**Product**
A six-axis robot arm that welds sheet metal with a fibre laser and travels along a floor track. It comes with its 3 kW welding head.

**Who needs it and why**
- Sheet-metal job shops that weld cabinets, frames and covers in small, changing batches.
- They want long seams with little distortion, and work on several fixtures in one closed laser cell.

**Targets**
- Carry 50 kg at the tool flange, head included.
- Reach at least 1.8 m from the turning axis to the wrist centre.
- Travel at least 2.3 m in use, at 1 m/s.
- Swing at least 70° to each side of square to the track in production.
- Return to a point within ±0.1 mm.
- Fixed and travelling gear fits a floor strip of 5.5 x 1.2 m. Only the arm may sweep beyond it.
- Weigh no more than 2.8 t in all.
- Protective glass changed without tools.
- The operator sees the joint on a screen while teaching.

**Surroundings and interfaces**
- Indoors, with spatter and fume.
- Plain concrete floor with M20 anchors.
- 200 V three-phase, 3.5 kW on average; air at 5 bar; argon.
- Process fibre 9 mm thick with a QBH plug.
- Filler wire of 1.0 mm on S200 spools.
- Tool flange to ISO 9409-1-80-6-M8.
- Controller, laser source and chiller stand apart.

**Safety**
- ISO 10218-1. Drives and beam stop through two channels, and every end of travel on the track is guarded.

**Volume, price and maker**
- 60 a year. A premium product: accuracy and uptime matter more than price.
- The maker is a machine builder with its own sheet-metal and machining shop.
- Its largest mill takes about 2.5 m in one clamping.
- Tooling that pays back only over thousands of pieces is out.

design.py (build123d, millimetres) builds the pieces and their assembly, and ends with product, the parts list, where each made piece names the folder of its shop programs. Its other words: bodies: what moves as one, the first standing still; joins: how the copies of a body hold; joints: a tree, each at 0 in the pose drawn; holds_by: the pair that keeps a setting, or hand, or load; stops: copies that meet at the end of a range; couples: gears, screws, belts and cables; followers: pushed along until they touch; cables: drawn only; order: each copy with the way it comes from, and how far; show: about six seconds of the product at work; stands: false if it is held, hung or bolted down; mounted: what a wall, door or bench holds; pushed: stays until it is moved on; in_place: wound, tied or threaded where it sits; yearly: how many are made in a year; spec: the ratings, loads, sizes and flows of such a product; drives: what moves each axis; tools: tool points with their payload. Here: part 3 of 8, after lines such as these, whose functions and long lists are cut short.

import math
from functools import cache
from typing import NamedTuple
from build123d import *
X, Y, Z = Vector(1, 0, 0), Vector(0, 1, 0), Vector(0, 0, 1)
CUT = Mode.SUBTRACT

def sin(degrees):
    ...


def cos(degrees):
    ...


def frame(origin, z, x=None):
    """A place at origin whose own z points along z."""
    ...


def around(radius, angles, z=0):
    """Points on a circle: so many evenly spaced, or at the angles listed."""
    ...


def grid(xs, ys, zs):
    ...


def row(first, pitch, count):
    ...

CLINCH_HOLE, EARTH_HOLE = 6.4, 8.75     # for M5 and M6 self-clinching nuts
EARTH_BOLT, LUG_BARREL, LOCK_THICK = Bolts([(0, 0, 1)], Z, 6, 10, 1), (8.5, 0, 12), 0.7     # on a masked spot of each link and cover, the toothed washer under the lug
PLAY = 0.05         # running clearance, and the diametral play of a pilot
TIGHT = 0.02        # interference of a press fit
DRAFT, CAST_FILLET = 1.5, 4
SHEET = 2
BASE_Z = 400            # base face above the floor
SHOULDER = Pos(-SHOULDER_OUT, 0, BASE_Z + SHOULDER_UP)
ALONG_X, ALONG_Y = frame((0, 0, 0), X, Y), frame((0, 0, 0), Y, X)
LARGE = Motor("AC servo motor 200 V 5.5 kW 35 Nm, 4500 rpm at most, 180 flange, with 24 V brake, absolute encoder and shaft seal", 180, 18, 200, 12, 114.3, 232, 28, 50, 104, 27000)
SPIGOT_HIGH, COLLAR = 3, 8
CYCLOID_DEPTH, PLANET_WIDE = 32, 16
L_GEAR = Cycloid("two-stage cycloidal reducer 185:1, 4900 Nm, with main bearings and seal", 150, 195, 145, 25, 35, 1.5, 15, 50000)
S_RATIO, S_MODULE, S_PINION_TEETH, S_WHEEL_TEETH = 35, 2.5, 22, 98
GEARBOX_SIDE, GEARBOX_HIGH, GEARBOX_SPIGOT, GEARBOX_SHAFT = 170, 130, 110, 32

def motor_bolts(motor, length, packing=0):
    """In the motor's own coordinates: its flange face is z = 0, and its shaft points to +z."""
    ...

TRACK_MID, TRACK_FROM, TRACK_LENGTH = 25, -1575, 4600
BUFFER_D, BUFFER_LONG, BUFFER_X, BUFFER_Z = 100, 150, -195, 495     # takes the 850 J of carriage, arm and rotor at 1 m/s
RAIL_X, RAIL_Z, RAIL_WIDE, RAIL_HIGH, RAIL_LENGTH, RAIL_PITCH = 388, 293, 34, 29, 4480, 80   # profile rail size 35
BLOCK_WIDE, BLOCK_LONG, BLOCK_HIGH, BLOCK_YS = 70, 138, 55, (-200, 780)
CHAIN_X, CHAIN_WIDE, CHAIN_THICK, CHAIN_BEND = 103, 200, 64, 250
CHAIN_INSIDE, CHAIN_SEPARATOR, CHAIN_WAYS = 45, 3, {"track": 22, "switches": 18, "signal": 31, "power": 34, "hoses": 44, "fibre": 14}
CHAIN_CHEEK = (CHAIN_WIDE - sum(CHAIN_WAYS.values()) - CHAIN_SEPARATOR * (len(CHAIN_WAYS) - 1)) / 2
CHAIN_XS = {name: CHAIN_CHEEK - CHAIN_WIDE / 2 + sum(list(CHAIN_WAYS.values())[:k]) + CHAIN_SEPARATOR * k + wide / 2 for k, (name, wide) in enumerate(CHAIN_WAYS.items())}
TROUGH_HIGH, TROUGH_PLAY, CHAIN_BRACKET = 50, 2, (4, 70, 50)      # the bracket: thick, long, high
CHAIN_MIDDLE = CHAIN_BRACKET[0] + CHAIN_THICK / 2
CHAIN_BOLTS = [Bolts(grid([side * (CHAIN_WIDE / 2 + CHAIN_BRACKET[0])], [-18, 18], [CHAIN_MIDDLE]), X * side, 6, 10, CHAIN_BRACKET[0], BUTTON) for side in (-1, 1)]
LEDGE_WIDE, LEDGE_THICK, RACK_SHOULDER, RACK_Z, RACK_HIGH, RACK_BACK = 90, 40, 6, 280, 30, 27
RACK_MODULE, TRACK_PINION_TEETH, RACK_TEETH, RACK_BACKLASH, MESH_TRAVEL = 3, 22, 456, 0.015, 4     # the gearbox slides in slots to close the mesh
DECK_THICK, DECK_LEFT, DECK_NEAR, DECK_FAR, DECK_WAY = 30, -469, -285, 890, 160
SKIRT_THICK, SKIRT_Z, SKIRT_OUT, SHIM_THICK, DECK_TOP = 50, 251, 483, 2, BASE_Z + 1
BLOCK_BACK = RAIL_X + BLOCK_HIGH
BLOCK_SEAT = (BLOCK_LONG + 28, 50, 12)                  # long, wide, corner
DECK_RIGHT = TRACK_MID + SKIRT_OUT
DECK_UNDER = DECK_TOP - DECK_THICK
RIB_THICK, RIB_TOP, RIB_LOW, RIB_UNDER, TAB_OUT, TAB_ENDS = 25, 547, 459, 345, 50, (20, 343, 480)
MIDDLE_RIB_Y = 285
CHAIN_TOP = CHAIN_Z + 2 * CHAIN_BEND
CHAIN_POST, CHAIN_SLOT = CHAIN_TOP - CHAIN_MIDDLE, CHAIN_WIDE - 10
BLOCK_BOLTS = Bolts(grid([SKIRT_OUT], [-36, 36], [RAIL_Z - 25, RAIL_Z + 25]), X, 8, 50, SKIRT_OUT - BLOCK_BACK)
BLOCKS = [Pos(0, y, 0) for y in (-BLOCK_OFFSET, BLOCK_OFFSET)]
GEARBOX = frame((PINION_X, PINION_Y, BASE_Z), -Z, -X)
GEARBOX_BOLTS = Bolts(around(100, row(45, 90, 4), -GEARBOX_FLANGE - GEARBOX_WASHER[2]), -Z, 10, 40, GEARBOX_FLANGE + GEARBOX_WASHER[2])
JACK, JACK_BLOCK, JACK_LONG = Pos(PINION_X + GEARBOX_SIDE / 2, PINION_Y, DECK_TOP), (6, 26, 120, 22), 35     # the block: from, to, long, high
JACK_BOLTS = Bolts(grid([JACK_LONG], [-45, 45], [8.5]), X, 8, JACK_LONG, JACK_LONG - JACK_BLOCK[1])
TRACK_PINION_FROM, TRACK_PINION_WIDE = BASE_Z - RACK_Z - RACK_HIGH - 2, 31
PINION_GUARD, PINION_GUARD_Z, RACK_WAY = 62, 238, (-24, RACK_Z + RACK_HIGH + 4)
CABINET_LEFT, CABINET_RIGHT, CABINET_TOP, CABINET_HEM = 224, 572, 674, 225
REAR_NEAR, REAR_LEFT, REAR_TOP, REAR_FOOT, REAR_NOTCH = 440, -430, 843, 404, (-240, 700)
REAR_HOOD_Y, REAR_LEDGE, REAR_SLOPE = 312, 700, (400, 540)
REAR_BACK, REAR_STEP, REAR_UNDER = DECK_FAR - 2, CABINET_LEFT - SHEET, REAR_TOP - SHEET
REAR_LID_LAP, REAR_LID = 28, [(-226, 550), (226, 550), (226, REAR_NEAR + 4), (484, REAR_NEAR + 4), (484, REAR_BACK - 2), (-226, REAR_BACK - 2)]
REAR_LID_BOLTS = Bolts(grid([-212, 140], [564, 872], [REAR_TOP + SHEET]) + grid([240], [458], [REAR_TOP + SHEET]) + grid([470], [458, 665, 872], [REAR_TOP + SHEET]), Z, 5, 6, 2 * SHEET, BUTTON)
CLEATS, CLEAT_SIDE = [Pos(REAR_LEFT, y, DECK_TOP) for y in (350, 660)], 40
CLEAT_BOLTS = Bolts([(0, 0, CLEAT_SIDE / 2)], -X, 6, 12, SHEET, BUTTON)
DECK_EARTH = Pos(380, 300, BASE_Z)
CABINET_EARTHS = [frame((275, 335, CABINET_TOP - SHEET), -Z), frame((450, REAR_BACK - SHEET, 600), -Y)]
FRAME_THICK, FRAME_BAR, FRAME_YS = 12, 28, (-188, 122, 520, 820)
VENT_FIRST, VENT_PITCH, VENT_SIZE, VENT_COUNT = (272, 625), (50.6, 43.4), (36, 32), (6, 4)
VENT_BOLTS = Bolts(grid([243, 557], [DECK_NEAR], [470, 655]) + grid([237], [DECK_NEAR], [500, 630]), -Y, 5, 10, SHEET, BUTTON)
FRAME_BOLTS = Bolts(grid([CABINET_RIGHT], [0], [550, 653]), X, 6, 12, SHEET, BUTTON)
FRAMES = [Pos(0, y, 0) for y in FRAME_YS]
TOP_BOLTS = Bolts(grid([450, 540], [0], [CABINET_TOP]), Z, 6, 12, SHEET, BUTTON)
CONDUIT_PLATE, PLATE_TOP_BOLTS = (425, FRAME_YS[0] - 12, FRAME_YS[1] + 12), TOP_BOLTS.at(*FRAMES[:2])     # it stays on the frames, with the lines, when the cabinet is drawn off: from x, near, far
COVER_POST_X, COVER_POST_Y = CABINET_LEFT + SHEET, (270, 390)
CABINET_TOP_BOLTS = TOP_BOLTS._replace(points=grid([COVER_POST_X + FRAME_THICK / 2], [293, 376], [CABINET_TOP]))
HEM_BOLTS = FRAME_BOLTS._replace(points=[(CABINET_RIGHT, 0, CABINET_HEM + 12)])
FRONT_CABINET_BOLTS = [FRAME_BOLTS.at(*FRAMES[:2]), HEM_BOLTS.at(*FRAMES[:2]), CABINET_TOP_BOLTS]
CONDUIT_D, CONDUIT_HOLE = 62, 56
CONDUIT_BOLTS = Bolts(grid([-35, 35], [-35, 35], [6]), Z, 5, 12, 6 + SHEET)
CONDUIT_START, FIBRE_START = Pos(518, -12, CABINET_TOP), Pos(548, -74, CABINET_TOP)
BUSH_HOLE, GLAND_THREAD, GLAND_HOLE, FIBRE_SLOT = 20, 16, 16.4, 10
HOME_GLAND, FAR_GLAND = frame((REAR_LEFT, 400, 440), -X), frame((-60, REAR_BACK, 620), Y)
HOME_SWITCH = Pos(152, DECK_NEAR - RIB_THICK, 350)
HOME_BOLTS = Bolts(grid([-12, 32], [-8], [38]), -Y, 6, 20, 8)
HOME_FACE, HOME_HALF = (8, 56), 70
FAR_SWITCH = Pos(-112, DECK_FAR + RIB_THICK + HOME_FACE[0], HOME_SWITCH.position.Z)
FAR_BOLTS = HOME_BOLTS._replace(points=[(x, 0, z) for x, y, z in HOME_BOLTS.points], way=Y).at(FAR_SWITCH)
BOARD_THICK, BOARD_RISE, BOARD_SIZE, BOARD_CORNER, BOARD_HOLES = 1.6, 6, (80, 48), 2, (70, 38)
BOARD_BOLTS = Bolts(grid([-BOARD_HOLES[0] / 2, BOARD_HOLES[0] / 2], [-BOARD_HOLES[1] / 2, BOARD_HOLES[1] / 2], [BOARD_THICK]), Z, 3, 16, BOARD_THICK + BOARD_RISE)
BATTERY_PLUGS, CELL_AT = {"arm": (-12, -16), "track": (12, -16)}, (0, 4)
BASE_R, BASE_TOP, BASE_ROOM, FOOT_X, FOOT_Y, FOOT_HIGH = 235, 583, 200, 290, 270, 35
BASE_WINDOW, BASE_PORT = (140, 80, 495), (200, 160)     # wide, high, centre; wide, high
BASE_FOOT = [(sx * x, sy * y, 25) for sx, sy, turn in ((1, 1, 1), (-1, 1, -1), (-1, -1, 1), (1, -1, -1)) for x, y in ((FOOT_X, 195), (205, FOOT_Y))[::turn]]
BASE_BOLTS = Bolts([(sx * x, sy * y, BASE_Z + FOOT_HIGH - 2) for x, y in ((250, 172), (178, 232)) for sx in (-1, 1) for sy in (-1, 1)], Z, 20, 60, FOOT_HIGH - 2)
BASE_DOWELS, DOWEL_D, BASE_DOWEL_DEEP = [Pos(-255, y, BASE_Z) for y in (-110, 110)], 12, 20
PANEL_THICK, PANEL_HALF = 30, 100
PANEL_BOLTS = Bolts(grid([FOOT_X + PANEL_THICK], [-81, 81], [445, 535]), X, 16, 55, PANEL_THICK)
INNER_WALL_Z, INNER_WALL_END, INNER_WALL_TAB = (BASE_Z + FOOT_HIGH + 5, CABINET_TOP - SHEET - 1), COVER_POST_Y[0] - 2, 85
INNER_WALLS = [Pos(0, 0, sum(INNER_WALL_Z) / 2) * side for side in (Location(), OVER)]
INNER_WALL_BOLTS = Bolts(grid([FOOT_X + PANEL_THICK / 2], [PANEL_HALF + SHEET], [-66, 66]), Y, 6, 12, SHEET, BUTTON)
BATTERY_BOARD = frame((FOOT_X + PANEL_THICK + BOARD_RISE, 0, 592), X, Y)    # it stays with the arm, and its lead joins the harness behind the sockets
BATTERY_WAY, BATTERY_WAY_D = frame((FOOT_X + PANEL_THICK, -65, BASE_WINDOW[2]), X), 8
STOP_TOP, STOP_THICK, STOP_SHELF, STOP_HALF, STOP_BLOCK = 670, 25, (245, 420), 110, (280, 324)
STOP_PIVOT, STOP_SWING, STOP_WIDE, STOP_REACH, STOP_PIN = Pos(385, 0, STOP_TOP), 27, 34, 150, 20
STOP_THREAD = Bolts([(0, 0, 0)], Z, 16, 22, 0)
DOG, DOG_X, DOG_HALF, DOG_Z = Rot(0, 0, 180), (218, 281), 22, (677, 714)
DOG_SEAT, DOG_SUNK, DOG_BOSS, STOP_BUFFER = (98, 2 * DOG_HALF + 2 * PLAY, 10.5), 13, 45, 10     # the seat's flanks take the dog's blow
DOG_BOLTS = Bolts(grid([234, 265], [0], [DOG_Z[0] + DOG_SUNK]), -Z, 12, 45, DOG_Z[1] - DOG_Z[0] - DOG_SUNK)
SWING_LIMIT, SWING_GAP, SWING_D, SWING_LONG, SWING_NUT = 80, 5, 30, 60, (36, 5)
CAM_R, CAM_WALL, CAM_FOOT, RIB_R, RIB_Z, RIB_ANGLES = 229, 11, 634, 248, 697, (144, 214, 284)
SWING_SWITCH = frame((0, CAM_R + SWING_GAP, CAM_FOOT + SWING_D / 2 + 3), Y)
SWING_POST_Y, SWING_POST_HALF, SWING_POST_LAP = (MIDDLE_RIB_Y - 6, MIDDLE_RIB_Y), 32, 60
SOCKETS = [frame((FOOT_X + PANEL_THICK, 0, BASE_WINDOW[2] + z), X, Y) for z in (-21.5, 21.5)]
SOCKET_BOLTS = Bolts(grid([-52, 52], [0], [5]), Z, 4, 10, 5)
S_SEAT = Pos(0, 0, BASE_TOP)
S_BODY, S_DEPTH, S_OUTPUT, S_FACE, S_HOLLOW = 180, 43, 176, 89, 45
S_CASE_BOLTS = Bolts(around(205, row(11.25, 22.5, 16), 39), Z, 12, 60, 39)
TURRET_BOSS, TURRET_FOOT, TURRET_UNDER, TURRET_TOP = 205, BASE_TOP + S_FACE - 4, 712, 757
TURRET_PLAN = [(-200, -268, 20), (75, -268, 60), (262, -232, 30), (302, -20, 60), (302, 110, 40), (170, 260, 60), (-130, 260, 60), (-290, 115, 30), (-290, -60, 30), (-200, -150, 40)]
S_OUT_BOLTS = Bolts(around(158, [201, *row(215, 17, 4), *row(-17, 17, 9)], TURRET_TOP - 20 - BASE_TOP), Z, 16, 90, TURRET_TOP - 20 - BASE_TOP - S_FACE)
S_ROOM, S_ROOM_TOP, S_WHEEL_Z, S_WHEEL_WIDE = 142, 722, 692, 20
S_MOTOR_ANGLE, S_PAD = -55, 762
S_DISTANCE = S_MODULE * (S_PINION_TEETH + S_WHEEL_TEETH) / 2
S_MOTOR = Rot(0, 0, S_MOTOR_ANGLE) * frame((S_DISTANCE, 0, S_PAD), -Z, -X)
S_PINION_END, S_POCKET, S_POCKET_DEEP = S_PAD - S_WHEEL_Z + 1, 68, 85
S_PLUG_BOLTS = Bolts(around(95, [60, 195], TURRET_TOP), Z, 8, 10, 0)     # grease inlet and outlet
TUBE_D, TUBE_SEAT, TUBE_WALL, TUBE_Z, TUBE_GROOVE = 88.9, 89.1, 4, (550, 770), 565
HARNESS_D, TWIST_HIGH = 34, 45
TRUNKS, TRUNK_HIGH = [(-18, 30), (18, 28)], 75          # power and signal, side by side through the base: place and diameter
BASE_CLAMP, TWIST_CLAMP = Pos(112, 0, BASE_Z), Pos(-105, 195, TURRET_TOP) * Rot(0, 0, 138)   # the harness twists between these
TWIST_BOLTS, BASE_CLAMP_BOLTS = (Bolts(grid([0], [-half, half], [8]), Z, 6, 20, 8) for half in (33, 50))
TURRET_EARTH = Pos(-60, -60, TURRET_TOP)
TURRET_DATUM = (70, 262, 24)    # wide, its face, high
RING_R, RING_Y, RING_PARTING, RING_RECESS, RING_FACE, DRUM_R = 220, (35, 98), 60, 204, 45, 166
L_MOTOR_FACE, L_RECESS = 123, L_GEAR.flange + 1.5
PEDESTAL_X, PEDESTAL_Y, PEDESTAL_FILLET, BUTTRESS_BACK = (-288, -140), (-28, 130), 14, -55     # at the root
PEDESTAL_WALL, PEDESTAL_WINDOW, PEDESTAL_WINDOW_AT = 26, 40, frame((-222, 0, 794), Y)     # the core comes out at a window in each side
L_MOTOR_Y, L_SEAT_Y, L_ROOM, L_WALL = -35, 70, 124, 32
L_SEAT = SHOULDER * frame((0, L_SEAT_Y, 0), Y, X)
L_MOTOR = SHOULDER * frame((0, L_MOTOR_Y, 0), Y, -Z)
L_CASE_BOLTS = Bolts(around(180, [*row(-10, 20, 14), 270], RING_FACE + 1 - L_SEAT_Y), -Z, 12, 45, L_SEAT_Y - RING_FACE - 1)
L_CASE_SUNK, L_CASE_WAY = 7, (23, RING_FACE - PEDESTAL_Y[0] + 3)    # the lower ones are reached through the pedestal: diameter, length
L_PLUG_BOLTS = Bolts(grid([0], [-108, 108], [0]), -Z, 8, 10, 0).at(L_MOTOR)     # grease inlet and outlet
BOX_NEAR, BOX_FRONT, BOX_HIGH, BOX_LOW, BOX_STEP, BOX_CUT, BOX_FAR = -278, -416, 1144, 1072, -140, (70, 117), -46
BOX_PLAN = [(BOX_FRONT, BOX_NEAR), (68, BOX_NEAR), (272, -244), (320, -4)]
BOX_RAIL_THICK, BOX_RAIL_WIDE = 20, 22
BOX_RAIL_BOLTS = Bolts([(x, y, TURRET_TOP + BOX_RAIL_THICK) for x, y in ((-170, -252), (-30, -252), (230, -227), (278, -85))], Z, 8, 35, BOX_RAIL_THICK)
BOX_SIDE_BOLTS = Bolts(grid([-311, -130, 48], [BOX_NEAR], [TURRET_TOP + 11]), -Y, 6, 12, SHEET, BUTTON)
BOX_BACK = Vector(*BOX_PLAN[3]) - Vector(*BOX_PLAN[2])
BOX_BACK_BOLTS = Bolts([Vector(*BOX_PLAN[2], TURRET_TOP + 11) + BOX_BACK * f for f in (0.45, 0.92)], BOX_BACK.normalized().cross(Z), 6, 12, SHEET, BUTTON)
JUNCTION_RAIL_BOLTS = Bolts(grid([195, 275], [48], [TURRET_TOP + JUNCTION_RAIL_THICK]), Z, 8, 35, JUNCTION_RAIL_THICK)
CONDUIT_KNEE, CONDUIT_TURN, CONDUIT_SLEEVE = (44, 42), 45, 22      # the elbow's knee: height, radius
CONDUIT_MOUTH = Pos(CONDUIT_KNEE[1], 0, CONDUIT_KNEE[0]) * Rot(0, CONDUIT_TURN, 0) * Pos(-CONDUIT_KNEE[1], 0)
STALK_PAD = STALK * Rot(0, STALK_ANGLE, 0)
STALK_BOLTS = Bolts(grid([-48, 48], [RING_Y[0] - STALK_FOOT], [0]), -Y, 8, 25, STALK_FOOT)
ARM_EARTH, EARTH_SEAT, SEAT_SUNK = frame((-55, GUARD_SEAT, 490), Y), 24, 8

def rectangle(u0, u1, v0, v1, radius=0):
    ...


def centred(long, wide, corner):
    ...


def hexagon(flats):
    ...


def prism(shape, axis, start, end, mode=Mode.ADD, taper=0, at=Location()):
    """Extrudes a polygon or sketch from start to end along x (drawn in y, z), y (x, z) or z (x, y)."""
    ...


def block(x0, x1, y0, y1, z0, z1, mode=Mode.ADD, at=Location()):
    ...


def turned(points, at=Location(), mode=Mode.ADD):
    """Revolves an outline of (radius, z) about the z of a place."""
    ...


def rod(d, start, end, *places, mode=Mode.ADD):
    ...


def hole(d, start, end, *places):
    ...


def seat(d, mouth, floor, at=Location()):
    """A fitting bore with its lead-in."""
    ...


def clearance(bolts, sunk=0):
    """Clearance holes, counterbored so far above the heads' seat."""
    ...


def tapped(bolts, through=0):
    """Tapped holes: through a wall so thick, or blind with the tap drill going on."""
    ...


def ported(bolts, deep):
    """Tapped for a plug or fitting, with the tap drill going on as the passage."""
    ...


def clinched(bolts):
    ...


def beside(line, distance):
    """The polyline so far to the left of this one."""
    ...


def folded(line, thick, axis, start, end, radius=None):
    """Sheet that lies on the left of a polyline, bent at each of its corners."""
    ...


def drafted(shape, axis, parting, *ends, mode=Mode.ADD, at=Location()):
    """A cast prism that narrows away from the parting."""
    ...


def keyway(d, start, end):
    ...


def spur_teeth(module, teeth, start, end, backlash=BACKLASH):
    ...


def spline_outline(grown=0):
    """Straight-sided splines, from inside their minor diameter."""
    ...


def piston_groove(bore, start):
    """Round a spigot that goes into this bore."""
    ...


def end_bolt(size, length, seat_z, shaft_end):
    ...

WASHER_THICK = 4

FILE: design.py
@cache
def make_chain_end():
    """The drag chain's end link, with its separators; the links between the two ends are among the cables."""
    half = CHAIN_BRACKET[1] / 2
    with BuildPart() as part:
        prism(centred(CHAIN_WIDE, CHAIN_THICK, 5), "y", -half, half, at=Pos(0, 0, CHAIN_MIDDLE))
        for name, wide in CHAIN_WAYS.items():
            prism(centred(wide, CHAIN_INSIDE, 2), "y", -half, half, CUT, at=Pos(CHAIN_XS[name], 0, CHAIN_MIDDLE))
        for bolts in CHAIN_BOLTS:
            tapped(bolts, CHAIN_CHEEK)
    return part.part


# ================================================================ carriage and cabinets
BASE_SEAT = [(x, y, 30) for x, y in beside([p[:2] for p in (BASE_FOOT[-1], *BASE_FOOT, BASE_FOOT[0])], -5)[1:-1]]
GEARBOX_SEAT = (GEARBOX_SIDE + 14, GEARBOX_SIDE + 14, 12)
DECK_PLAN = [(DECK_LEFT, DECK_NEAR - TAB_OUT, 10), (TAB_ENDS[0], DECK_NEAR - TAB_OUT, 10), (TAB_ENDS[0], DECK_NEAR), (TAB_ENDS[1], DECK_NEAR), (TAB_ENDS[1], DECK_NEAR - TAB_OUT, 10),
             (TAB_ENDS[2], DECK_NEAR - TAB_OUT, 10), (TAB_ENDS[2], DECK_NEAR), (DECK_RIGHT, DECK_NEAR), (DECK_RIGHT, DECK_FAR, 10), (DECK_LEFT, DECK_FAR, 10)]
DECK_TAPS = [BASE_CLAMP_BOLTS.at(BASE_CLAMP), EARTH_BOLT.at(DECK_EARTH)]
LIFTING_D, LIFTING_HOLES = 40, [Pos(x, 740, DECK_TOP) for x in (-330, 380)]     # for the crane's hooks and the mill's clamps


@cache
def make_deck():
    with BuildPart() as part:
        prism(DECK_PLAN, "z", DECK_UNDER, DECK_TOP)
        prism(BASE_SEAT, "z", BASE_Z, DECK_TOP, CUT)
        prism(centred(*GEARBOX_SEAT), "z", BASE_Z - DECK_TOP, 0, CUT, at=GEARBOX)
        hole(EARTH_SEAT, 0, DECK_TOP - BASE_Z, DECK_EARTH)
        hole(GEARBOX_SPIGOT + 2 * MESH_TRAVEL, -DECK_THICK, DECK_THICK, GEARBOX)
        hole(DECK_WAY, DECK_UNDER, BASE_Z)
        hole(LIFTING_D, -DECK_THICK, 0, *LIFTING_HOLES)
        tapped(BASE_BOLTS, DECK_THICK)
        hole(DOWEL_D - TIGHT, -DECK_THICK, 0, *BASE_DOWELS)
        tapped(GEARBOX_BOLTS.at(GEARBOX), DECK_THICK)
        for bolts in DECK_TAPS:
            tapped(bolts)
    return part.part


@cache
def make_block_shim():
    """Ground to the gap that is measured with the carriage on its blocks."""
    with BuildPart() as part:
        prism(rectangle(-BLOCK_LONG / 2, BLOCK_LONG / 2, RAIL_Z - BLOCK_WIDE / 2, RAIL_Z + BLOCK_WIDE / 2 - 1, 3), "x", BLOCK_BACK, BLOCK_BACK + SHIM_THICK)
        clearance(BLOCK_BOLTS)
    return part.part


def pinion_guard(side):
    """Two angles box the pinion in; the rack passes under them."""
    out, end = side * PINION_GUARD, side * (PINION_GUARD - SHEET - 0.5)
    with BuildPart() as part:
        folded([(-end, -out), (out, -out), (out, end)], SHEET, "z", PINION_GUARD_Z, DECK_UNDER)
        block(-PINION_GUARD, RACK_WAY[0], -PINION_GUARD, PINION_GUARD, PINION_GUARD_Z, RACK_WAY[1], CUT)
    return part.part


@cache
def make_near_pinion_guard():
    return pinion_guard(1)


@cache
def make_far_pinion_guard():
    return pinion_guard(-1)


@cache
def make_pinion_pan():
    """Closes the guard from below; its lip rises to the rack."""
    lip = RACK_WAY[0] - SHEET
    with BuildPart() as part:
        folded([(PINION_GUARD, PINION_GUARD_Z), (lip, PINION_GUARD_Z), (lip, RACK_Z - 3)], SHEET, "y", -PINION_GUARD, PINION_GUARD)
    return part.part


@cache
def make_jack_block():
    near, far, long, high = JACK_BLOCK
    with BuildPart() as part:
        prism([(-long / 2, 0), (long / 2, 0), (long / 2, high, 5), (-long / 2, high, 5)], "x", near, far)
        tapped(JACK_BOLTS, far - near)
    return part.part


@cache
def make_cleat():
    with BuildPart() as part:
        block(SHEET, SHEET + FRAME_THICK, -CLEAT_SIDE / 2, CLEAT_SIDE / 2, 0, CLEAT_SIDE)
        tapped(CLEAT_BOLTS, FRAME_THICK)
    return part.part


def foot_clamp(ways, high, bolts):
    foot, radius = bolts.points[1][1] + 9, ways[0][1] / 2 + 7
    half = radius - ways[0][0]
    with BuildPart() as part:
        prism(rectangle(-12, 12, -foot, foot, 4), "z", 0, bolts.grip)
        prism([(-half, 0), (half, 0), (half, high + radius, 20), (-half, high + radius, 20)], "x", -12, 12)
        for y, d in ways:
            hole(d, -12, 12, frame((0, y, high), X))
        clearance(bolts)
    return part.part


@cache
def make_base_clamp():
    return foot_clamp(TRUNKS, TRUNK_HIGH, BASE_CLAMP_BOLTS)


@cache
def make_twist_clamp():
    return foot_clamp([(0, HARNESS_D)], TWIST_HIGH, TWIST_BOLTS)


BLOCK_SEATS = [place * Pos(BLOCK_BACK + SHIM_THICK - BLOCK_SEAT[1] / 2, 0) * Rot(0, 0, 90) for place in BLOCKS]


@cache
def make_skirt():
    """The weight goes through the shoulders of its two seats, not through the screws."""
    half = (DECK_FAR - DECK_NEAR) / 2
    with BuildPart() as part:
        block(SKIRT_OUT - SKIRT_THICK, SKIRT_OUT, -half, half, SKIRT_Z, DECK_UNDER)
        for place in BLOCK_SEATS:
            prism(centred(*BLOCK_SEAT), "z", SKIRT_Z, RAIL_Z + BLOCK_WIDE / 2, CUT, at=place)
        clearance(BLOCK_BOLTS.at(*BLOCKS))
    return part.part


@cache
def make_end_rib():
    one, two, three = TAB_ENDS
    with BuildPart() as part:
        prism([(DECK_LEFT, DECK_TOP), (one + 1, DECK_TOP), (one + 1, RIB_UNDER), (two - 1, RIB_UNDER), (two - 1, DECK_TOP), (three + 16, DECK_TOP), (three + 16, RIB_LOW, 18), (230, RIB_LOW, 10), (230, RIB_TOP, 18), (-370, RIB_TOP, 20), (DECK_LEFT, 455, 20)], "y", DECK_NEAR - RIB_THICK, DECK_NEAR)
        tapped(HOME_BOLTS.at(HOME_SWITCH))
    return part.part


@cache
def make_middle_rib():
    with BuildPart() as part:
        prism([(DECK_LEFT, DECK_TOP), (215, DECK_TOP), (215, RIB_TOP, 18), (-370, RIB_TOP, 20), (DECK_LEFT, 455, 20)], "y", MIDDLE_RIB_Y, MIDDLE_RIB_Y + RIB_THICK)
    return part.part


@cache
def make_far_rib():
    """Meets the far buffer, carries the chain's moving end and the far switch, and shuts the cabinet's slot under the chain."""
    left, post = TRACK_MID + BUFFER_X - BUFFER_D / 2 - 15, CHAIN_SLOT / 2 + 5
    step = FAR_SWITCH.position.X + HOME_HALF + 5     # over the switch its lower seam is flush with the deck
    with BuildPart() as part:
        prism([(left, DECK_UNDER, 10), (step, DECK_UNDER, 5), (step, DECK_UNDER - 15, 5), (CHAIN_X + post, DECK_UNDER - 15, 10), (CHAIN_X + post, CHAIN_POST, 5), (CHAIN_X - post, CHAIN_POST, 5), (CHAIN_X - post, RIB_TOP, 30), (left, RIB_TOP, 18)], "y", DECK_FAR, DECK_FAR + RIB_THICK)
        tapped(FAR_BOLTS)
    return part.part


@cache
def make_home_switch():
    with BuildPart() as part:
        prism(rectangle(-HOME_HALF, HOME_HALF, -HOME_FACE[1], -HOME_FACE[0], 5), "z", -15, 17)
        block(-28, 48, -HOME_FACE[0], 0, -5, 52)
        clearance(HOME_BOLTS)
    return part.part


@cache
def make_cable_clip():
    with BuildPart() as part:
        block(-11, 11, -3, 0, -11, 11)
        block(-3, 3, -14, -3, -7, 7)
        hole(8, -3, 3, frame((0, -8, 0), X))
    return part.part


def cabinet_frame(left, bar):
    right, top = CABINET_RIGHT - SHEET, CABINET_TOP - SHEET
    prism([(left, DECK_TOP), (right, DECK_TOP), (right, top, 6), (left, top, 6)], "y", -FRAME_THICK / 2, FRAME_THICK / 2)
    prism(rectangle(left + bar[0], right - bar[0], BASE_Z + bar[1], top - bar[0], 10), "y", -FRAME_THICK, FRAME_THICK, CUT)


@cache
def make_cabinet_frame():
    with BuildPart() as part:
        cabinet_frame(305, (FRAME_BAR, 20))
        tapped(FRAME_BOLTS)
        tapped(TOP_BOLTS)
    return part.part


@cache
def make_hem_stay():
    right = CABINET_RIGHT - SHEET
    with BuildPart() as part:
        prism(rectangle(right - FRAME_BAR, right, CABINET_HEM + 2, DECK_TOP), "y", -FRAME_THICK / 2, FRAME_THICK / 2)
        tapped(HEM_BOLTS)
    return part.part


VENT_FRAME = Pos(0, DECK_NEAR + SHEET + FRAME_THICK / 2, 0)


@cache
def make_vent_frame():
    with BuildPart() as part:
        cabinet_frame(CABINET_LEFT + SHEET + 2, (25, 50))
        tapped(VENT_BOLTS.at(VENT_FRAME.inverse()), FRAME_THICK)
    return part.part


@cache
def make_vent_panel():
    with BuildPart() as part:
        prism([(CABINET_LEFT, DECK_TOP + 2), (DECK_RIGHT + 3, DECK_TOP + 2), (DECK_RIGHT + 3, CABINET_HEM), (CABINET_RIGHT, CABINET_HEM), (CABINET_RIGHT, CABINET_TOP, 4), (CABINET_LEFT, CABINET_TOP, 4)], "y", DECK_NEAR, DECK_NEAR + SHEET)
        with Locations(grid(row(VENT_FIRST[0], VENT_PITCH[0], VENT_COUNT[0]), [DECK_NEAR], row(VENT_FIRST[1], -VENT_PITCH[1], VENT_COUNT[1]))):
            Box(VENT_SIZE[0], 4 * SHEET, VENT_SIZE[1], mode=CUT)
        clearance(VENT_BOLTS)
    return part.part


@cache
def make_front_cabinet():
    """No line passes through it. Lifted over the conduit plate's screws, it is drawn off outward."""
    near, far, (left, plate_near, plate_far) = DECK_NEAR + SHEET + 0.5, REAR_NEAR - 1, CONDUIT_PLATE
    relief = CABINET_TOP - 2 * SHEET - 1
    with BuildPart() as part:
        folded([(CABINET_RIGHT, CABINET_HEM), (CABINET_RIGHT, CABINET_TOP), (CABINET_LEFT, CABINET_TOP)], SHEET, "y", near, far)
        block(CABINET_LEFT, left, -STOP_HALF - 4, STOP_HALF + 4, relief, CABINET_TOP, CUT)
        block(left - 1, CABINET_RIGHT, plate_near - 1, plate_far + 1, relief, CABINET_TOP, CUT)
        block(CABINET_RIGHT - SHEET, CABINET_RIGHT, plate_near + 1, plate_far - 1, relief, CABINET_TOP)
        block(DECK_RIGHT, CABINET_RIGHT, 360, far, CABINET_HEM, REAR_FOOT, CUT)
        hole(EARTH_HOLE, -SHEET, 0, CABINET_EARTHS[0])
        for bolts in FRONT_CABINET_BOLTS:
            clearance(bolts)
    return part.part


@cache
def make_conduit_plate():
    (left, near, far), way = CONDUIT_PLATE, CONDUIT_START.position - FIBRE_START.position
    with BuildPart() as part:
        prism(rectangle(left, CABINET_RIGHT - SHEET - 0.5, near, far, 2), "z", CABINET_TOP - SHEET, CABINET_TOP)
        hole(CONDUIT_HOLE, -SHEET, 0, CONDUIT_START)
        hole(BUSH_HOLE, -SHEET, 0, FIBRE_START)
        # the fibre's plug comes up through the conduit's hole, and the fibre slides along this slot into its grommet
        block(0, way.length, -FIBRE_SLOT / 2, FIBRE_SLOT / 2, -SHEET, 0, CUT, frame(FIBRE_START.position, Z, way))
        clinched(CONDUIT_BOLTS.at(CONDUIT_START))
        clearance(PLATE_TOP_BOLTS)
    return part.part

@cache
def make_inner_wall():
    half, end = (INNER_WALL_Z[1] - INNER_WALL_Z[0]) / 2, FOOT_X + PANEL_THICK - 3
    with BuildPart() as part:
        folded([(CABINET_LEFT, INNER_WALL_END), (CABINET_LEFT, PANEL_HALF), (end, PANEL_HALF)], SHEET, "z", -half, half)
        for side in (-1, 1):
            block(CABINET_LEFT, end, PANEL_HALF, STOP_HALF + 4, side * INNER_WALL_TAB, side * half, CUT)
        clearance(INNER_WALL_BOLTS)
    return part.part


@cache
def make_cover_post():
    (near, far), top = COVER_POST_Y, CABINET_TOP - SHEET
    with BuildPart() as part:
        prism([(near, DECK_TOP), (far, DECK_TOP), (far, top, 4), (near, top, 4)], "x", COVER_POST_X, COVER_POST_X + FRAME_THICK)
        prism(rectangle(near + 18, far - 18, DECK_TOP + FRAME_BAR, top - FRAME_BAR, 10), "x", COVER_POST_X, COVER_POST_X + FRAME_THICK, CUT)
        tapped(CABINET_TOP_BOLTS)
    return part.part


REAR_PROFILE = [(REAR_BACK, REAR_TOP), (REAR_SLOPE[1], REAR_TOP), (REAR_SLOPE[0], REAR_LEDGE), (REAR_HOOD_Y, REAR_LEDGE), (REAR_HOOD_Y, REAR_FOOT)]


def rear_opening():
    prism([(*p, 10) for p in beside([REAR_LID[-1], *REAR_LID, REAR_LID[0]], REAR_LID_LAP)[1:-1]], "z", REAR_UNDER, REAR_TOP, CUT)
    clinched(REAR_LID_BOLTS)


@cache
def make_rear_cabinet_lid():
    with BuildPart() as part:
        prism([(*p, 4) for p in REAR_LID], "z", REAR_TOP, REAR_TOP + SHEET)
        clearance(REAR_LID_BOLTS)
    return part.part


@cache
def make_rear_cabinet_hood():
    """Over the track motor; low in front, where the turret passes."""
    with BuildPart() as part:
        folded(REAR_PROFILE, SHEET, "x", REAR_LEFT, REAR_STEP)
        block(REAR_LEFT, REAR_NOTCH[0], REAR_NOTCH[1], REAR_BACK, REAR_FOOT, REAR_TOP, CUT)
        rear_opening()
    return part.part


@cache
def make_rear_cabinet_side():
    inside = beside(REAR_PROFILE, SHEET)
    with BuildPart() as part:
        folded([(REAR_NOTCH[0], REAR_BACK - SHEET), REAR_NOTCH, (REAR_LEFT, REAR_NOTCH[1]), (REAR_LEFT, REAR_HOOD_Y)], SHEET, "z", REAR_FOOT, REAR_UNDER)
        prism([inside[0], (*inside[1], SHEET), (*inside[2], 2 * SHEET), (*inside[3], SHEET), inside[4], (REAR_BACK, REAR_FOOT)], "x", REAR_LEFT, REAR_STEP, Mode.INTERSECT)
        hole(GLAND_HOLE, -SHEET, 0, HOME_GLAND)
        clearance(CLEAT_BOLTS.at(*CLEATS))
    return part.part


@cache
def make_rear_cabinet_cheek():
    low, rise = CABINET_TOP + 2, (REAR_TOP - REAR_LEDGE) / (REAR_SLOPE[1] - REAR_SLOPE[0])
    with BuildPart() as part:
        prism([(REAR_HOOD_Y, low), (REAR_SLOPE[1], low), (REAR_SLOPE[1], REAR_UNDER), (REAR_NEAR, REAR_UNDER), (REAR_NEAR, REAR_LEDGE + rise * (REAR_NEAR - REAR_SLOPE[0])), *REAR_PROFILE[2:4]], "x", REAR_STEP, CABINET_LEFT)
    return part.part


@cache
def make_rear_cabinet_wall():
    with BuildPart() as part:
        folded([(CABINET_LEFT, REAR_NEAR), (CABINET_RIGHT, REAR_NEAR), (CABINET_RIGHT, REAR_BACK - SHEET)], SHEET, "z", REAR_FOOT, REAR_UNDER)
        prism(rectangle(340, 545, DECK_UNDER, 645, 15), "y", REAR_NEAR, REAR_NEAR + SHEET, CUT)     # cable way, open below, so that the cabinet goes on over the lines
        clearance(FRAME_BOLTS.at(*FRAMES[2:]))
    return part.part


@cache
def make_rear_cabinet_back():
    with BuildPart() as part:
        block(REAR_NOTCH[0], CABINET_RIGHT, REAR_BACK - SHEET, REAR_BACK, REAR_FOOT, REAR_UNDER)
        prism(rectangle(CHAIN_X - CHAIN_SLOT / 2, CHAIN_X + CHAIN_SLOT / 2, DECK_UNDER, CHAIN_TOP + CHAIN_THICK / 2, 8), "y", REAR_BACK - SHEET, REAR_BACK, CUT)     # open below as well
        hole(GLAND_HOLE, -SHEET, 0, FAR_GLAND)
        hole(EARTH_HOLE, -SHEET, 0, CABINET_EARTHS[1])
    return part.part


@cache
def make_rear_cabinet_top():
    with BuildPart() as part:
        prism([(REAR_STEP, REAR_NEAR), (CABINET_RIGHT, REAR_NEAR, 2 * SHEET), (CABINET_RIGHT, REAR_BACK), (REAR_STEP, REAR_BACK)], "z", REAR_UNDER, REAR_TOP)
        rear_opening()
    return part.part


@cache
def make_conduit_flange():
    with BuildPart() as part:
        prism(rectangle(-45, 45, -45, 45, 8), "z", 0, 6)
        turned([(0, 6), (38, 6), (38, 44, 4), (0, 44)])
        hole(CONDUIT_HOLE, 0, 6)
        hole(CONDUIT_D + 2, 6, 44)
        clearance(CONDUIT_BOLTS)
    return part.part


@cache
def make_conduit_elbow():
    high, radius = CONDUIT_KNEE
    with BuildPart() as part:
        with BuildSketch(Plane.XY.offset(high)) as section:
            Circle(CONDUIT_D / 2 + 4)
            Circle(CONDUIT_HOLE / 2, mode=CUT)
        revolve(section.sketch, Axis((radius, 0, high), Y), CONDUIT_TURN)
        turned(rectangle(CONDUIT_HOLE / 2, CONDUIT_D / 2 + 1, 14, high))
        turned([(CONDUIT_HOLE / 2, 0), (38, 0), (38, CONDUIT_SLEEVE, 3), (CONDUIT_D / 2, CONDUIT_SLEEVE), (CONDUIT_D / 2, 3), (CONDUIT_HOLE / 2, 3)], CONDUIT_MOUTH)
    return part.part


@cache
def make_board():
    with BuildPart() as part:
        prism(rectangle(-BOARD_SIZE[0] / 2, BOARD_SIZE[0] / 2, -BOARD_SIZE[1] / 2, BOARD_SIZE[1] / 2, BOARD_CORNER), "z", 0, BOARD_THICK)
        hole(3.2, -BOARD_THICK, 0, *BOARD_BOLTS.places())
    return part.part


@cache
def make_battery_board():
    with BuildPart() as part:
        add(make_board())
        hole(2.65, 0, BOARD_THICK, *[Pos(CELL_AT) * Pos(-23.25 * side, 6 * side) for side in (1, -1)])    # for the cell holder's pegs
    return part.part


def make_head_board():
    return make_board()


def keyed_bore(d, start, end, fit=TIGHT):
    hole(d + fit, start, end)
    keyway(d, start, end)


TRACK_PINION_Z = (TRACK_PINION_FROM, TRACK_PINION_FROM + TRACK_PINION_WIDE)


@cache
def make_track_pinion():
    with BuildPart() as part:
        spur_teeth(RACK_MODULE, TRACK_PINION_TEETH, *TRACK_PINION_Z, RACK_BACKLASH)
        hole(GEARBOX_SHAFT + TIGHT, *TRACK_PINION_Z)
        prism(spline_outline(), "z", *TRACK_PINION_Z, CUT)
    return part.part


# ================================================================ base and turret
BASE_FLOOR = BASE_TOP - S_DEPTH - 2
BASE_SOCKET = 2 * S_BODY
BASE_PORT_PLAN = rectangle(150, FOOT_X + 6, -BASE_PORT[0] / 2, BASE_PORT[0] / 2)


@cache
def base_casting():
    with BuildPart() as part:
        drafted(BASE_FOOT, "z", BASE_Z, BASE_Z + FOOT_HIGH)
        turned([(0, BASE_Z + 10), (BASE_R + 14, BASE_Z + 10), (BASE_R + 14, BASE_Z + FOOT_HIGH), (BASE_R + 4, BASE_Z + FOOT_HIGH, 9), (BASE_R, BASE_TOP), (0, BASE_TOP)])
        drafted(BASE_PORT_PLAN, "z", BASE_Z, BASE_Z + BASE_PORT[1])
        fillet([edge for edge in part.edges(Select.NEW) if edge.center().Z > BASE_Z + 1], CAST_FILLET)
    return part.part


BASE_HOLLOW = [(0, BASE_Z), (BASE_ROOM + 8, BASE_Z), (BASE_ROOM + 4, BASE_FLOOR - 28, 20), (S_BODY + 4, BASE_FLOOR), (0, BASE_FLOOR)]
BASE_WAY = rectangle(-BASE_WINDOW[0] / 2, BASE_WINDOW[0] / 2, BASE_WINDOW[2] - BASE_WINDOW[1] / 2, BASE_WINDOW[2] + BASE_WINDOW[1] / 2, 20)


@cache
def make_base():
    with BuildPart() as part:
        add(base_casting())
        block(FOOT_X, FOOT_X + 10, -FOOT_Y, FOOT_Y, BASE_Z, BASE_TOP, CUT)
        turned(BASE_HOLLOW, mode=CUT)
        prism(BASE_WAY, "x", 100, FOOT_X, CUT)
        seat(BASE_SOCKET, BASE_TOP, BASE_FLOOR)
        clearance(BASE_BOLTS, 3)
        hole(DOWEL_D + TIGHT, 0, BASE_DOWEL_DEEP, *BASE_DOWELS)
        tapped(S_CASE_BOLTS.at(S_SEAT))
        tapped(PANEL_BOLTS)
    return part.part


@cache
def make_connector_panel():
    """Carries the sockets, the encoders' battery and the swing stop."""
    with BuildPart() as part:
        prism(rectangle(-PANEL_HALF, PANEL_HALF, BASE_Z + 6, STOP_TOP - STOP_THICK, 6), "x", FOOT_X, FOOT_X + PANEL_THICK)
        clearance(PANEL_BOLTS)
        prism(rectangle(-44, 44, BASE_WINDOW[2] - 38, BASE_WINDOW[2] + 38, 6), "x", FOOT_X, FOOT_X + PANEL_THICK, CUT)
        hole(BATTERY_WAY_D, -PANEL_THICK, 0, BATTERY_WAY)
        tapped(SOCKET_BOLTS.at(*SOCKETS))
        tapped(BOARD_BOLTS.at(BATTERY_BOARD))
        for place in INNER_WALLS:
            tapped(INNER_WALL_BOLTS.at(place))
    return part.part


@cache
def make_stop_shelf():
    with BuildPart() as part:
        prism(rectangle(*STOP_SHELF, -STOP_HALF, STOP_HALF, 4), "z", STOP_TOP - STOP_THICK, STOP_TOP)
        tapped(STOP_THREAD.at(STOP_PIVOT), STOP_THICK)
    return part.part


STOP_FACE = STOP_PIVOT * Rot(0, 0, STOP_SWING) * Pos(0, -STOP_WIDE / 2, STOP_THICK / 2)


@cache
def make_stop_block():
    """The lever lies flat against the buffer on its slanted face."""
    face = [(x, -((STOP_PIVOT.position.X - x) * sin(STOP_SWING) + STOP_WIDE / 2 + STOP_BUFFER) / cos(STOP_SWING)) for x in STOP_BLOCK]
    with BuildPart() as part:
        prism([*[(x, 6 - STOP_HALF, 3) for x in STOP_BLOCK], *[(*p, 3) for p in face[::-1]]], "z", -STOP_THICK / 2, STOP_THICK / 2)
    return part.part


@cache
def make_stop_buffer():
    with BuildPart() as part:
        block(-127, -87, -STOP_BUFFER, 0, 0.5 - STOP_THICK / 2, STOP_THICK / 2 - 0.5)
    return part.part


@cache
def make_swing_switch():
    """From its face; its plug leaves to the side."""
    with BuildPart() as part:
        rod(SWING_D, 0, SWING_LONG)
        rod(14, SWING_LONG, SWING_LONG + 13)
        rod(10, 0, 25, frame((0, 0, SWING_LONG + 7), X))
    return part.part


@cache
def make_switch_post():
    with BuildPart() as part:
        prism(rectangle(-SWING_POST_HALF, SWING_POST_HALF, RIB_TOP - SWING_POST_LAP, CABINET_TOP, 8), "y", *SWING_POST_Y)
        hole(SWING_D + 0.5, 0, SWING_LONG, SWING_SWITCH)
    return part.part


@cache
def make_stop_lever():
    half = STOP_WIDE / 2
    with BuildPart() as part:
        prism([(half, -half, half - 1), (half, half, half - 1), (-STOP_REACH, half, 4), (-STOP_REACH, -half, 4)], "z", 0, STOP_THICK)
        hole(STOP_PIN, 0, STOP_THICK)
    return part.part


STOP_PLAY = 0.1


@cache
def make_stop_pivot():
    top, thread, pin = STOP_THICK + 2 * STOP_PLAY, STOP_THREAD.size / 2, (STOP_PIN - PLAY) / 2
    with BuildPart() as part:
        turned([(0, -STOP_THREAD.length), (thread, -STOP_THREAD.length), (thread, 0), (pin, 0), (pin, top), (15, top), (15, top + 13), (14, top + 14), (0, top + 14)])
        prism(hexagon(10), "z", top + 14, top + 6, CUT)
    return part.part


@cache
def make_stop_dog():
    with BuildPart() as part:
        prism(rectangle(*DOG_X, -DOG_HALF, DOG_HALF, 4), "z", *DOG_Z)
        clearance(DOG_BOLTS, DOG_SUNK)
    return part.part


@cache
def make_socket():
    """A bulkhead socket with its keyed plug latched in it."""
    with BuildPart() as part:
        prism(rectangle(-60, 60, -21, 21, 4), "z", 0, 5)
        prism(rectangle(-46, 46, -20, 20, 5), "z", 5, 28)
        prism(rectangle(-45, 45, -19, 19, 6), "z", 28, 78, taper=2)
        clearance(SOCKET_BOLTS)
    return part.part


RING = SHOULDER * ALONG_Y
S_PAD_SIDE, S_PAD_AT = LARGE.flange / 2 + 3, Rot(0, 0, S_MOTOR_ANGLE) * Pos(S_DISTANCE, 0)
S_PAD_PLAN = rectangle(-S_PAD_SIDE, S_PAD_SIDE, -S_PAD_SIDE, S_PAD_SIDE, 22)
DOG_SEAT_AT = DOG * Pos(DOG_X[0] - DOG_SEAT[2] + DOG_SEAT[0] / 2, 0)
TURRET_TAPS = [motor_bolts(LARGE, 40).at(S_MOTOR), motor_bolts(LARGE, 35).at(L_MOTOR), BOX_RAIL_BOLTS, STALK_BOLTS.at(STALK_PAD),
               DOG_BOLTS.at(DOG), TWIST_BOLTS.at(TWIST_CLAMP), EARTH_BOLT.at(TURRET_EARTH), JUNCTION_RAIL_BOLTS]
TURRET_PORTS = [(S_PLUG_BOLTS, TURRET_TOP - S_ROOM_TOP), (L_PLUG_BOLTS, L_WALL)]
PEDESTAL_WAYS = [place for place in L_CASE_BOLTS.at(L_SEAT).places() if place.position.Z < SHOULDER.position.Z - L_ROOM]


def root(at, way):
    """Three corners of an outline, where a wall runs into the table with a fillet."""
    toe = at + way * 1.5 * PEDESTAL_FILLET
    return [(toe, TURRET_TOP - 10), (toe, TURRET_TOP), (at, TURRET_TOP, PEDESTAL_FILLET)]


@cache
def pedestal_room():
    x, z, wall = SHOULDER.position.X, SHOULDER.position.Z, PEDESTAL_WALL
    (front, back), (near, far) = PEDESTAL_X, PEDESTAL_Y
    with BuildPart() as part:
        prism([(front + 1.6 * wall, TURRET_TOP, 12), (back - wall, TURRET_TOP, 12), (back - wall - 32, z - 110), (x - 120 + 1.6 * wall, z - 110), (x - 120 + 1.6 * wall, z - 160)], "y", near, far)
        prism([(near + wall, TURRET_TOP - 1), (far - wall, TURRET_TOP - 1), (RING_Y[1] - 4 - wall, z - RING_R + 5), (RING_Y[1] - 4 - wall, z), (near + wall + 4, z)], "x", x - RING_R, 0, Mode.INTERSECT)
        block(x - RING_R, front + 18, RING_Y[0], far, TURRET_TOP, z, CUT)
        rod(PEDESTAL_WINDOW, near - 10, far + 10, PEDESTAL_WINDOW_AT)
    return part.part


@cache
def pedestal():
    """The hollow column under the shoulder, as deep as the drum; it flares out under the lower arm's hub, and a buttress runs back from the ring."""
    x, z = SHOULDER.position.X, SHOULDER.position.Z
    (front, back), (near, far), under = PEDESTAL_X, PEDESTAL_Y, TURRET_TOP - 10
    with BuildPart() as part:
        prism([(front, under), *root(back, 1), (back - 35, z - 90), (x, z), (x - 130, z - 80), (x - 120, z - 160, 40), (front, TURRET_TOP)], "y", near - 30, far + 30)
        prism([*root(near, -1)[::-1], *root(far, 1), (RING_Y[1] - 4, z - RING_R + 5, 40), (RING_Y[1] - 4, z), (near + 4, z)], "x", x - RING_R, 0, Mode.INTERSECT)
        prism([(back - 40, under), *root(BUTTRESS_BACK, 1), (x + RING_R - 12, z - 60), (back - 40, z - 60)], "y", RING_Y[0] + 5, RING_Y[1] - 4)
        add(pedestal_room(), mode=CUT)
    return part.part


@cache
def table_rib():
    """A sector under the table, which stiffens it below the pedestal."""
    with BuildPart() as part:
        turned([(TURRET_BOSS - 10, RIB_Z), (RIB_R, RIB_Z, 3), (RIB_R + 1, TURRET_UNDER + 5), (TURRET_BOSS - 10, TURRET_UNDER + 5)])
        prism([(0, 0), *[p[:2] for p in around(2 * RIB_R, RIB_ANGLES)]], "z", TURRET_TOP, RIB_Z - 5, Mode.INTERSECT, DRAFT)
    return part.part


@cache
def swing_cam():
    """A skirt round the reducer's case. Nothing else on the turret comes down as far as the switch."""
    inside = CAM_R - CAM_WALL
    with BuildPart() as part:
        turned([(TURRET_BOSS - 10, RIB_Z), (inside - 1.5, RIB_Z, CAST_FILLET), (inside, CAM_FOOT, 2), (CAM_R, CAM_FOOT, 2), (CAM_R + 2, TURRET_UNDER + 5), (TURRET_BOSS - 10, TURRET_UNDER + 5)])
        prism([(0, 0), *[p[:2] for p in around(2 * CAM_R, [90 - SWING_LIMIT, 90, 90 + SWING_LIMIT])]], "z", TURRET_TOP, CAM_FOOT - 5, Mode.INTERSECT, DRAFT)
    return part.part


@cache
def turret_casting():
    near, far = RING_Y
    with BuildPart() as part:
        drafted(TURRET_PLAN, "z", TURRET_TOP, TURRET_UNDER)
        turned([(0, TURRET_FOOT), (TURRET_BOSS - 2, TURRET_FOOT), (TURRET_BOSS, TURRET_UNDER, CAST_FILLET), (TURRET_BOSS + 8, TURRET_UNDER), (TURRET_BOSS + 8, TURRET_TOP), (0, TURRET_TOP)])
        turned([(0, TURRET_FOOT), (S_ROOM + 1.5, TURRET_FOOT), (S_ROOM, S_ROOM_TOP, CAST_FILLET), (0, S_ROOM_TOP)], mode=CUT)
        for left, edge in ((-25, -263), (105, -250)):     # lugs for dogs that would shorten the swing; none is fitted
            drafted(rectangle(left, left + 50, edge, -215, 6), "z", TURRET_UNDER, TURRET_UNDER - 12)
        drafted(S_PAD_PLAN, "z", TURRET_TOP, S_PAD, at=S_PAD_AT)
        drafted(rectangle(-TURRET_DATUM[0] / 2, TURRET_DATUM[0] / 2, 250, TURRET_DATUM[1] + 4), "z", TURRET_TOP, TURRET_TOP - TURRET_DATUM[2])
        turned([(0, L_MOTOR_Y), (128, L_MOTOR_Y, 8), (DRUM_R - 4, 2, 25), (DRUM_R, RING_FACE), (RING_R - 10, RING_FACE), (RING_R - 10, near), (RING_R - 2, near, 3), (RING_R, RING_PARTING), (RING_R - 2, far), (0, far)], RING)
        turned([(DRUM_R - 4, -1), (RING_RECESS + 4, -1), (RING_RECESS, RING_FACE, 4), (DRUM_R, RING_FACE)], RING, CUT)
        prism(rectangle(-62, 62, -36, 32, 12), "y", near, 66, at=STALK_PAD)
        add(pedestal())
        add(table_rib())
        add(swing_cam())
        drafted(rectangle(TURRET_BOSS - 20, DOG_X[1] + 6, -DOG_BOSS, DOG_BOSS, 10), "z", TURRET_UNDER + 5, RIB_Z, at=DOG)
    return part.part


@cache
def make_turret():
    with BuildPart() as part:
        add(turret_casting())
        block(-TURRET_DATUM[0], TURRET_DATUM[0], TURRET_DATUM[1], 300, TURRET_UNDER, TURRET_TOP, CUT)
        seat(2 * S_OUTPUT, TURRET_FOOT, BASE_TOP + S_FACE)
        prism(centred(*DOG_SEAT), "z", RIB_Z - 1, DOG_Z[1], CUT, at=DOG_SEAT_AT)
        hole(S_POCKET, 0, S_POCKET_DEEP, S_MOTOR)
        seat(LARGE.spigot, 0, SPIGOT_HIGH + 1, S_MOTOR)
        hole(TUBE_SEAT, S_ROOM_TOP, TURRET_TOP + 10)
        clearance(S_OUT_BOLTS.at(S_SEAT), 30)
        hole(2 * L_RECESS, L_SEAT_Y, RING_Y[1], RING)
        seat(2 * L_GEAR.body, L_SEAT_Y, L_SEAT_Y - CYCLOID_DEPTH - 1, RING)
        hole(2 * L_ROOM, L_MOTOR_Y + L_WALL, L_SEAT_Y, RING)
        seat(LARGE.spigot, 0, L_WALL, L_MOTOR)
        clearance(L_CASE_BOLTS.at(L_SEAT), L_CASE_SUNK)
        for place in PEDESTAL_WAYS:
            turned([(0, 0), (L_CASE_WAY[0] / 2, L_CASE_SUNK), (L_CASE_WAY[0] / 2, L_CASE_WAY[1]), (0, L_CASE_WAY[1])], place, CUT)
        for bolts in TURRET_TAPS:
            tapped(bolts)
        for port in TURRET_PORTS:
            ported(*port)
    return part.part


S_PINION_BOLT = end_bolt(8, 40, S_PINION_END + WASHER_THICK, LARGE.reach)
S_PINION_TEETH_FROM, S_PINION_HUB = S_PINION_END - S_WHEEL_WIDE - 2, 46


@cache
def make_s_pinion():
    with BuildPart() as part:
        rod(S_PINION_HUB, COLLAR, S_PINION_TEETH_FROM)
        spur_teeth(S_MODULE, S_PINION_TEETH, S_PINION_TEETH_FROM, S_PINION_END)
        keyed_bore(LARGE.shaft, COLLAR, S_PINION_END)
    return part.part


@cache
def make_harness_tube():
    with BuildPart() as part:
        rod(TUBE_D, *TUBE_Z)
        hole(TUBE_D - 2 * TUBE_WALL, *TUBE_Z)
        piston_groove(2 * S_HOLLOW, TUBE_GROOVE)
    return part.part


BOX_PROFILE = [(BOX_STEP, BOX_LOW), (BOX_STEP, BOX_HIGH), (BOX_FRONT, BOX_HIGH), (BOX_FRONT, TURRET_TOP + BOX_CUT[1]), (BOX_FRONT + BOX_CUT[0], TURRET_TOP)]
BOX_BACK_Y, BOX_BACK_LEFT = BOX_PLAN[3][1], -95
BOX_EARTH, BOX_COVER_EARTH = frame((100, BOX_BACK_Y - SHEET, 1030), -Y), frame((BOX_FRONT + SHEET, -150, 905), X)


@cache
def make_box_rail():
    line = beside([(BOX_FRONT + BOX_CUT[0] + 6, BOX_NEAR), *BOX_PLAN[1:3], tuple(Vector(*BOX_PLAN[3]) - BOX_BACK.normalized() * 6)[:2]], SHEET)
    inner = beside(line, BOX_RAIL_WIDE + 14)
    with BuildPart() as part:
        prism([line[0], (*line[1], 10), (*line[2], 10), line[3], inner[3], (*inner[2], 10), (*inner[1], 10), inner[0]], "z", TURRET_TOP, TURRET_TOP + BOX_RAIL_THICK)
        prism(rectangle(-S_PAD_SIDE - 3, S_PAD_SIDE + 3, -S_PAD_SIDE - 3, S_PAD_SIDE + 3, 25), "z", -BOX_RAIL_THICK, 10, CUT, at=S_MOTOR)
        clearance(BOX_RAIL_BOLTS)
        tapped(BOX_SIDE_BOLTS)
        tapped(BOX_BACK_BOLTS)
    return part.part


@cache
def make_turret_box_wall():
    with BuildPart() as part:
        folded(BOX_PLAN, SHEET, "z", TURRET_TOP, BOX_HIGH)
        block(BOX_STEP, 400, BOX_NEAR, 0, BOX_LOW - SHEET, BOX_HIGH, CUT)
        prism([BOX_PROFILE[3], BOX_PROFILE[4], (BOX_FRONT, TURRET_TOP)], "y", BOX_NEAR, BOX_NEAR + SHEET, CUT)
        clearance(BOX_SIDE_BOLTS)
        clearance(BOX_BACK_BOLTS)
    return part.part


@cache
def make_turret_box_hood():
    with BuildPart() as part:
        folded(BOX_PROFILE, SHEET, "y", BOX_NEAR + SHEET, BOX_FAR)
        hole(EARTH_HOLE, -SHEET, 0, BOX_COVER_EARTH)
    return part.part


@cache
def make_turret_box_lid():
    with BuildPart() as part:
        prism([(BOX_STEP, BOX_NEAR), (*BOX_PLAN[1], 4), (*BOX_PLAN[2], 4), (*BOX_PLAN[3], 2), (BOX_BACK_LEFT, BOX_BACK_Y, 10), (BOX_STEP, BOX_FAR)], "z", BOX_LOW - SHEET, BOX_LOW)
    return part.part
